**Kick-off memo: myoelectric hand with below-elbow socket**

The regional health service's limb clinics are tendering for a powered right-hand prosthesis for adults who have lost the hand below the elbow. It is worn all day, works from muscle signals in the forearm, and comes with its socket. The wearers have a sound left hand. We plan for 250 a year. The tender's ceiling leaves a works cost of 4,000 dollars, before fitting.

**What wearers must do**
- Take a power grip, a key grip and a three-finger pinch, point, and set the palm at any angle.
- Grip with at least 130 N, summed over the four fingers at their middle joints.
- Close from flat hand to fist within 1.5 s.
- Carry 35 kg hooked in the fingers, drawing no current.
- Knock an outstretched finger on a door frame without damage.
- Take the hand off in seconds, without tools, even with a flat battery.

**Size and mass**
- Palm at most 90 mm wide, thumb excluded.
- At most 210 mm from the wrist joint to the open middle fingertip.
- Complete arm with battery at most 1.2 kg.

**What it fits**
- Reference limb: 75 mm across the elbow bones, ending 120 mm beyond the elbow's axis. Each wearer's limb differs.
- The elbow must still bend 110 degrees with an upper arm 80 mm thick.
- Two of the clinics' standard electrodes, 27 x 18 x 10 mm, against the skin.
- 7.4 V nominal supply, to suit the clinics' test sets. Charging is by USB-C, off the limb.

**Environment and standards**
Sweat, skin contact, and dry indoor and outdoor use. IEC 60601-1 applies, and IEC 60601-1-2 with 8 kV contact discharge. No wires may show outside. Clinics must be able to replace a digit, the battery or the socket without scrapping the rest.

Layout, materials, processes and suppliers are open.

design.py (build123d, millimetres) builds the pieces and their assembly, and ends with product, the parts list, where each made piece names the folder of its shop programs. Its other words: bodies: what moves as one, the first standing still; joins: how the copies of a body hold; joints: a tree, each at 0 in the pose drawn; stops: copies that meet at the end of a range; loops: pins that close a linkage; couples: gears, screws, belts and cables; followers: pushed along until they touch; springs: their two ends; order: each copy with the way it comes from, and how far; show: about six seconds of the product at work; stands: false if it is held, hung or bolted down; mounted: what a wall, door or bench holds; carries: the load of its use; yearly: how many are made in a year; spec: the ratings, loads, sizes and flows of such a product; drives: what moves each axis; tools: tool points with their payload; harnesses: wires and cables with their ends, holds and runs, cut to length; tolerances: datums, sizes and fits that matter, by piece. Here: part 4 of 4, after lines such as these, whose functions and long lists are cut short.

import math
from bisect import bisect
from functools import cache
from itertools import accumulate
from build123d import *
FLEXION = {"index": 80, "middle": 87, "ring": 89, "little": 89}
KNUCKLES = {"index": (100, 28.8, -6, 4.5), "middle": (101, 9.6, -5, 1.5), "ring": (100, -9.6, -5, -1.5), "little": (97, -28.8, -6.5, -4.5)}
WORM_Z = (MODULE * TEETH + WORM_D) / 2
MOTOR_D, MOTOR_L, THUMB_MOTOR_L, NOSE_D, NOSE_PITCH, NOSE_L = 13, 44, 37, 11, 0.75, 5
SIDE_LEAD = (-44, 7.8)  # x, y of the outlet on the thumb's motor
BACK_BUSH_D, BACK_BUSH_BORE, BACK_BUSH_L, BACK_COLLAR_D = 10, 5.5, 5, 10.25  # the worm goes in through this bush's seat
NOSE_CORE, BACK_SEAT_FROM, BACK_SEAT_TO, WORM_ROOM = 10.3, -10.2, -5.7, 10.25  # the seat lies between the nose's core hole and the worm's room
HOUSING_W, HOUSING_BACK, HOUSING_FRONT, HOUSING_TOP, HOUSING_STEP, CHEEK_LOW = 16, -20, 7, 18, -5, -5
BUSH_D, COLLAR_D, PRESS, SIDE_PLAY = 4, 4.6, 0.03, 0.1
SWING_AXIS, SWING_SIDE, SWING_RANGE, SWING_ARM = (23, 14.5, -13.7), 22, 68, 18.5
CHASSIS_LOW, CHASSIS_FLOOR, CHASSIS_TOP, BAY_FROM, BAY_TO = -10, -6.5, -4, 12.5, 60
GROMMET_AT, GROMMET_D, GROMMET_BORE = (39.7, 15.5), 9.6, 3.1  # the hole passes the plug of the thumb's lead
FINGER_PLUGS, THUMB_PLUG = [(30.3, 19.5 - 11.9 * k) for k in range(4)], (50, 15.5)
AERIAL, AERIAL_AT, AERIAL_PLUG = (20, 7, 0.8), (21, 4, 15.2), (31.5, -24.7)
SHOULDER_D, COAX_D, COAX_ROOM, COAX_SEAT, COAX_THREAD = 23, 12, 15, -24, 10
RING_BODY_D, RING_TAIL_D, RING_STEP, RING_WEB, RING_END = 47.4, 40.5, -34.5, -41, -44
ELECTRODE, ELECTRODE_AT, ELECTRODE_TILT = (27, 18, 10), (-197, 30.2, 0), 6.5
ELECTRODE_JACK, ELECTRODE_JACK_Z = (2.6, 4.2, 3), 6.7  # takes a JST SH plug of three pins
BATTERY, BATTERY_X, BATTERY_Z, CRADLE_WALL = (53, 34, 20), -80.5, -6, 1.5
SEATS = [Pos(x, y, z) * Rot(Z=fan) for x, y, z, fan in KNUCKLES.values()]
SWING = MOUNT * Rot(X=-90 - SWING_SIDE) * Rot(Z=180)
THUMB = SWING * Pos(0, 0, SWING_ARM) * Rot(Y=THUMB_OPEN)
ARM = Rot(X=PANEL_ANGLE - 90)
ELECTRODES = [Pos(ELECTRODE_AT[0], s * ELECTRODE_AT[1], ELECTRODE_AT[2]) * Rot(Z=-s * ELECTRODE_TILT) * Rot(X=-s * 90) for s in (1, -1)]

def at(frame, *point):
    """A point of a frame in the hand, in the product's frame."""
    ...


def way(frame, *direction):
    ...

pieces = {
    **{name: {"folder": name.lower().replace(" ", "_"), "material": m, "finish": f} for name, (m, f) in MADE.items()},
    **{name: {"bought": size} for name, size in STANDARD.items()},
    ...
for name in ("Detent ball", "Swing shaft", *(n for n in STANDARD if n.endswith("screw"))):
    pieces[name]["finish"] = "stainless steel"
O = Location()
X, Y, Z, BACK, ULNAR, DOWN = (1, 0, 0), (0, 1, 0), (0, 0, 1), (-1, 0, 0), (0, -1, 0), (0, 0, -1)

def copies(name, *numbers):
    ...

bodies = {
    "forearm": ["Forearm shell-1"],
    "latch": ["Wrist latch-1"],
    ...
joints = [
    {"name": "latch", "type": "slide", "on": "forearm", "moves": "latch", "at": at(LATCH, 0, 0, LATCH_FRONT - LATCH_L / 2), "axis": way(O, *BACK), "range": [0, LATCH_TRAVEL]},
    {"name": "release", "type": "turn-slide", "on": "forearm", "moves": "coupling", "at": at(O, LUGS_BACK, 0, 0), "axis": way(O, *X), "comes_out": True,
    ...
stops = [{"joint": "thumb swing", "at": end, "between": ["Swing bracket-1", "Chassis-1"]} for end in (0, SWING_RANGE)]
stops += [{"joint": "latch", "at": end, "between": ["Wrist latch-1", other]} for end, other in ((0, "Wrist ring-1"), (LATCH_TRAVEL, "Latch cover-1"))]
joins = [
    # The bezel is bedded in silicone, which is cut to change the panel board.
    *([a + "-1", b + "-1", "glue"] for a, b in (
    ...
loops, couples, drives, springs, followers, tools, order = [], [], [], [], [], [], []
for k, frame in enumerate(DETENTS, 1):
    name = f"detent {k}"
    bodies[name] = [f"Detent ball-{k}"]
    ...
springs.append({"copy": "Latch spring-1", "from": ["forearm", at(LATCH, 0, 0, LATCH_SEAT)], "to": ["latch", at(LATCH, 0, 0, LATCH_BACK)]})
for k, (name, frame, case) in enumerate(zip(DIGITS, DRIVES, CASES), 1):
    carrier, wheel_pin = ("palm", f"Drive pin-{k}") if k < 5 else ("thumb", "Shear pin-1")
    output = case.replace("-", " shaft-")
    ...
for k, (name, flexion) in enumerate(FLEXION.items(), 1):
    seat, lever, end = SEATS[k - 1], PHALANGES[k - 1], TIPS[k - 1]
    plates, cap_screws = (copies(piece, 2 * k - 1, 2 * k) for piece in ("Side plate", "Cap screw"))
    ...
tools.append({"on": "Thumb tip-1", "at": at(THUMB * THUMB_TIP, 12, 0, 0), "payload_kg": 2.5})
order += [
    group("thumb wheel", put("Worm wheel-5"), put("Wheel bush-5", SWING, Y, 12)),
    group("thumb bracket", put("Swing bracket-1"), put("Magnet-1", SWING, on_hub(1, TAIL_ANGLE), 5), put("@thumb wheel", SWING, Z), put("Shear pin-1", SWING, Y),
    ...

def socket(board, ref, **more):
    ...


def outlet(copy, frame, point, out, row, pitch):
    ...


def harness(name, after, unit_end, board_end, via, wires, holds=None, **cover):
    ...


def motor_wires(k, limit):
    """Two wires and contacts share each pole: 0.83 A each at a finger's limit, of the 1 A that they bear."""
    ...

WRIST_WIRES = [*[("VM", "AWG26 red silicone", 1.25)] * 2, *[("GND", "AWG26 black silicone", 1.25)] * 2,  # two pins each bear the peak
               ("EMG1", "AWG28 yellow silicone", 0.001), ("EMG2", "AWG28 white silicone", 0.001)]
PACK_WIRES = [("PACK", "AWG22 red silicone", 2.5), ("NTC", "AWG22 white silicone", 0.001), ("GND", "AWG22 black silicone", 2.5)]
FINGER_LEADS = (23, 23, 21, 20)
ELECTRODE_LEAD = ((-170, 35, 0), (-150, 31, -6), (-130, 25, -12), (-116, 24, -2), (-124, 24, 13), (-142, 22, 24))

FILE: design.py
harnesses = [
    *(harness(f"{name} lead", f"@{name} finger", outlet(f"Gearmotor-{k}", seat, (HOUSING_BACK - MOTOR_L, 0, WORM_Z), BACK, Y, 0.9), socket("Main", f"J{k}", keyed="numbered like its socket"),
              [length, at(O, x - 1, 0.6 * y + 0.35 * KNUCKLES[name][1], 8)], motor_wires(k, 1.65))
      for k, (name, seat, (x, y), length) in enumerate(zip(KNUCKLES, SEATS, FINGER_PLUGS, FINGER_LEADS), 1)),
    harness("thumb lead", "Board screw-3", outlet("Thumb gearmotor-1", THUMB, (*SIDE_LEAD, WORM_Z), X, Z, 0.85), socket("Main", "J5"),
            [80, at(THUMB, -32, 9, 7), at(THUMB, -22, 7.5, -0.5), at(THUMB, -13, 3, -3.5), at(SWING, -11, 0, 13), at(SWING, -11, 0, 7), "grommet", 10], motor_wires(5, 1.4),
            {"grommet": {"by": "Grommet-1", "at": at(O, *GROMMET_AT, CHASSIS_LOW + 0.5), "along": way(O, *Z)}}, cover="braid"),
    harness("hand lead", "Board screw-3", outlet("Coaxial socket-1", O, (COAX_SEAT + 2, 0, 0), X, Y, 1.3), socket("Main", "J6"),
            [54, at(O, 4, 0, 3), at(O, 16, -4, 11)], WRIST_WIRES),
    {"name": "aerial lead", "after": "@back cover", "cables": [{"kind": "coax", "d": 0.81, "from": "unit", "to": "board", "amps": 0.01}],
     "ends": {"unit": outlet("Aerial-1", Pos(AERIAL_AT), (0, -AERIAL[0] / 2, -AERIAL[2]), ULNAR, X, 1), "board": socket("Main", "J7", exit=way(O, *BACK))},
     "runs": [["unit", 62, at(O, 24, -14, 12.5), at(O, 30, -20, 12), at(O, 28, -26, 8), at(O, 24.5, -26, 2), "board"]]},
    harness("wrist lead", "@panel", outlet("Coaxial plug-1", ARM, (RING_END - 3, 0, 6), BACK, Y, 1.3), socket("Panel", "J3"),
            [117, at(ARM, -62, 0, 12), at(ARM, -90, 4, 13), at(ARM, -116, 11, 12), at(ARM, -131, 19, 18)], WRIST_WIRES, cover="braid"),
    harness("battery lead", "@panel", outlet("Battery-1", ARM, (BATTERY_X - BATTERY[0] / 2, 12, BATTERY_Z + 3), BACK, Y, 1.8), socket("Panel", "J2"),
            [60, at(ARM, -112, 8, -14), at(ARM, -113, -6, -12)], PACK_WIRES),
    *(harness(f"electrode lead {k}", "@panel",
              {"on": f"Electrode-{k}", "by": "JST SH 3", "at": at(ARM * place, ELECTRODE[0] / 2, 0, ELECTRODE_JACK_Z), "out": way(ARM * place, *X),
               "row": way(ARM * place, *Y), "after": "@socket", "keyed": f"{colour} signal wire, taped to its own side of the shell"},
              socket("Panel", f"J{k + 3}", keyed=f"{colour} signal wire, on its own side of the board"),
              [150, *(at(ARM, x, s * y, z) for x, y, z in ELECTRODE_LEAD), "relief", 28, at(ARM, -166, s * 13, 30)],
              [("VE", "AWG30 red silicone", 0.002), ("GND", "AWG30 black silicone", 0.002), (f"EMG{k}", f"AWG30 {colour} silicone", 0.001)],
              {"relief": {"by": "tape", "on": "Forearm shell-1", "at": at(ARM, -156, s * 20, 29.3), "along": way(ARM, *X)}}, cover="twisted")
      for k, (place, s, colour) in enumerate(zip(ELECTRODES, (1, -1), ("yellow", "white")), 1))]

OPEN = {name: -flexion for name, flexion in FLEXION.items()}
product = {
    "name": "Multi-grip myoelectric hand with forearm socket",
    "yearly": 250,
    "pieces": pieces, "bodies": bodies, "joins": joins, "joints": joints, "stops": stops, "loops": loops, "couples": couples,
    "followers": followers, "springs": springs, "drives": drives, "tools": tools, "harnesses": harnesses, "order": order,
    "show": [{"light": True, "seconds": 0.3},
             {"move": {**OPEN, "thumb": 45}, "seconds": 1.2},
             {"move": {"thumb swing": SWING_RANGE, "wrist": 75}, "seconds": 0.9},
             {"move": {"index": -35.2, "middle": -38.8, "ring": 0, "little": 0, "thumb": 19}, "seconds": 1.2},
             {"move": {**OPEN, "thumb": 45}, "seconds": 1.2},
             {"move": {"thumb swing": 0, "wrist": 0, "middle": 0, "ring": 0, "little": 0}, "seconds": 1.2},
             {"move": {"index": 0, "thumb": 0}, "seconds": 1.1}],
    # 35 kg hang from the hooked fingers.
    "carries": [{"on": copies("Phalanx pad", 1, 2, 3, 4), "newtons": 343, "way": way(O, *X)}],
    "tolerances": {"Back bush": {"features": [{"at": [(BACK_BUSH_D + PRESS) / 2, 0, BACK_SEAT_TO - BACK_BUSH_L / 2], "size": [-0.01, 0]}]}},
    "stands": False, "mounted": ["Inner socket-1"],  # the socket is worn on the limb, not bolted down
    "spec": {"grams": 940, "volts": 7.4,
             "loads": [{"joint": drive["joint"], "newton_metres": drive["peak"]} for drive in drives]}}
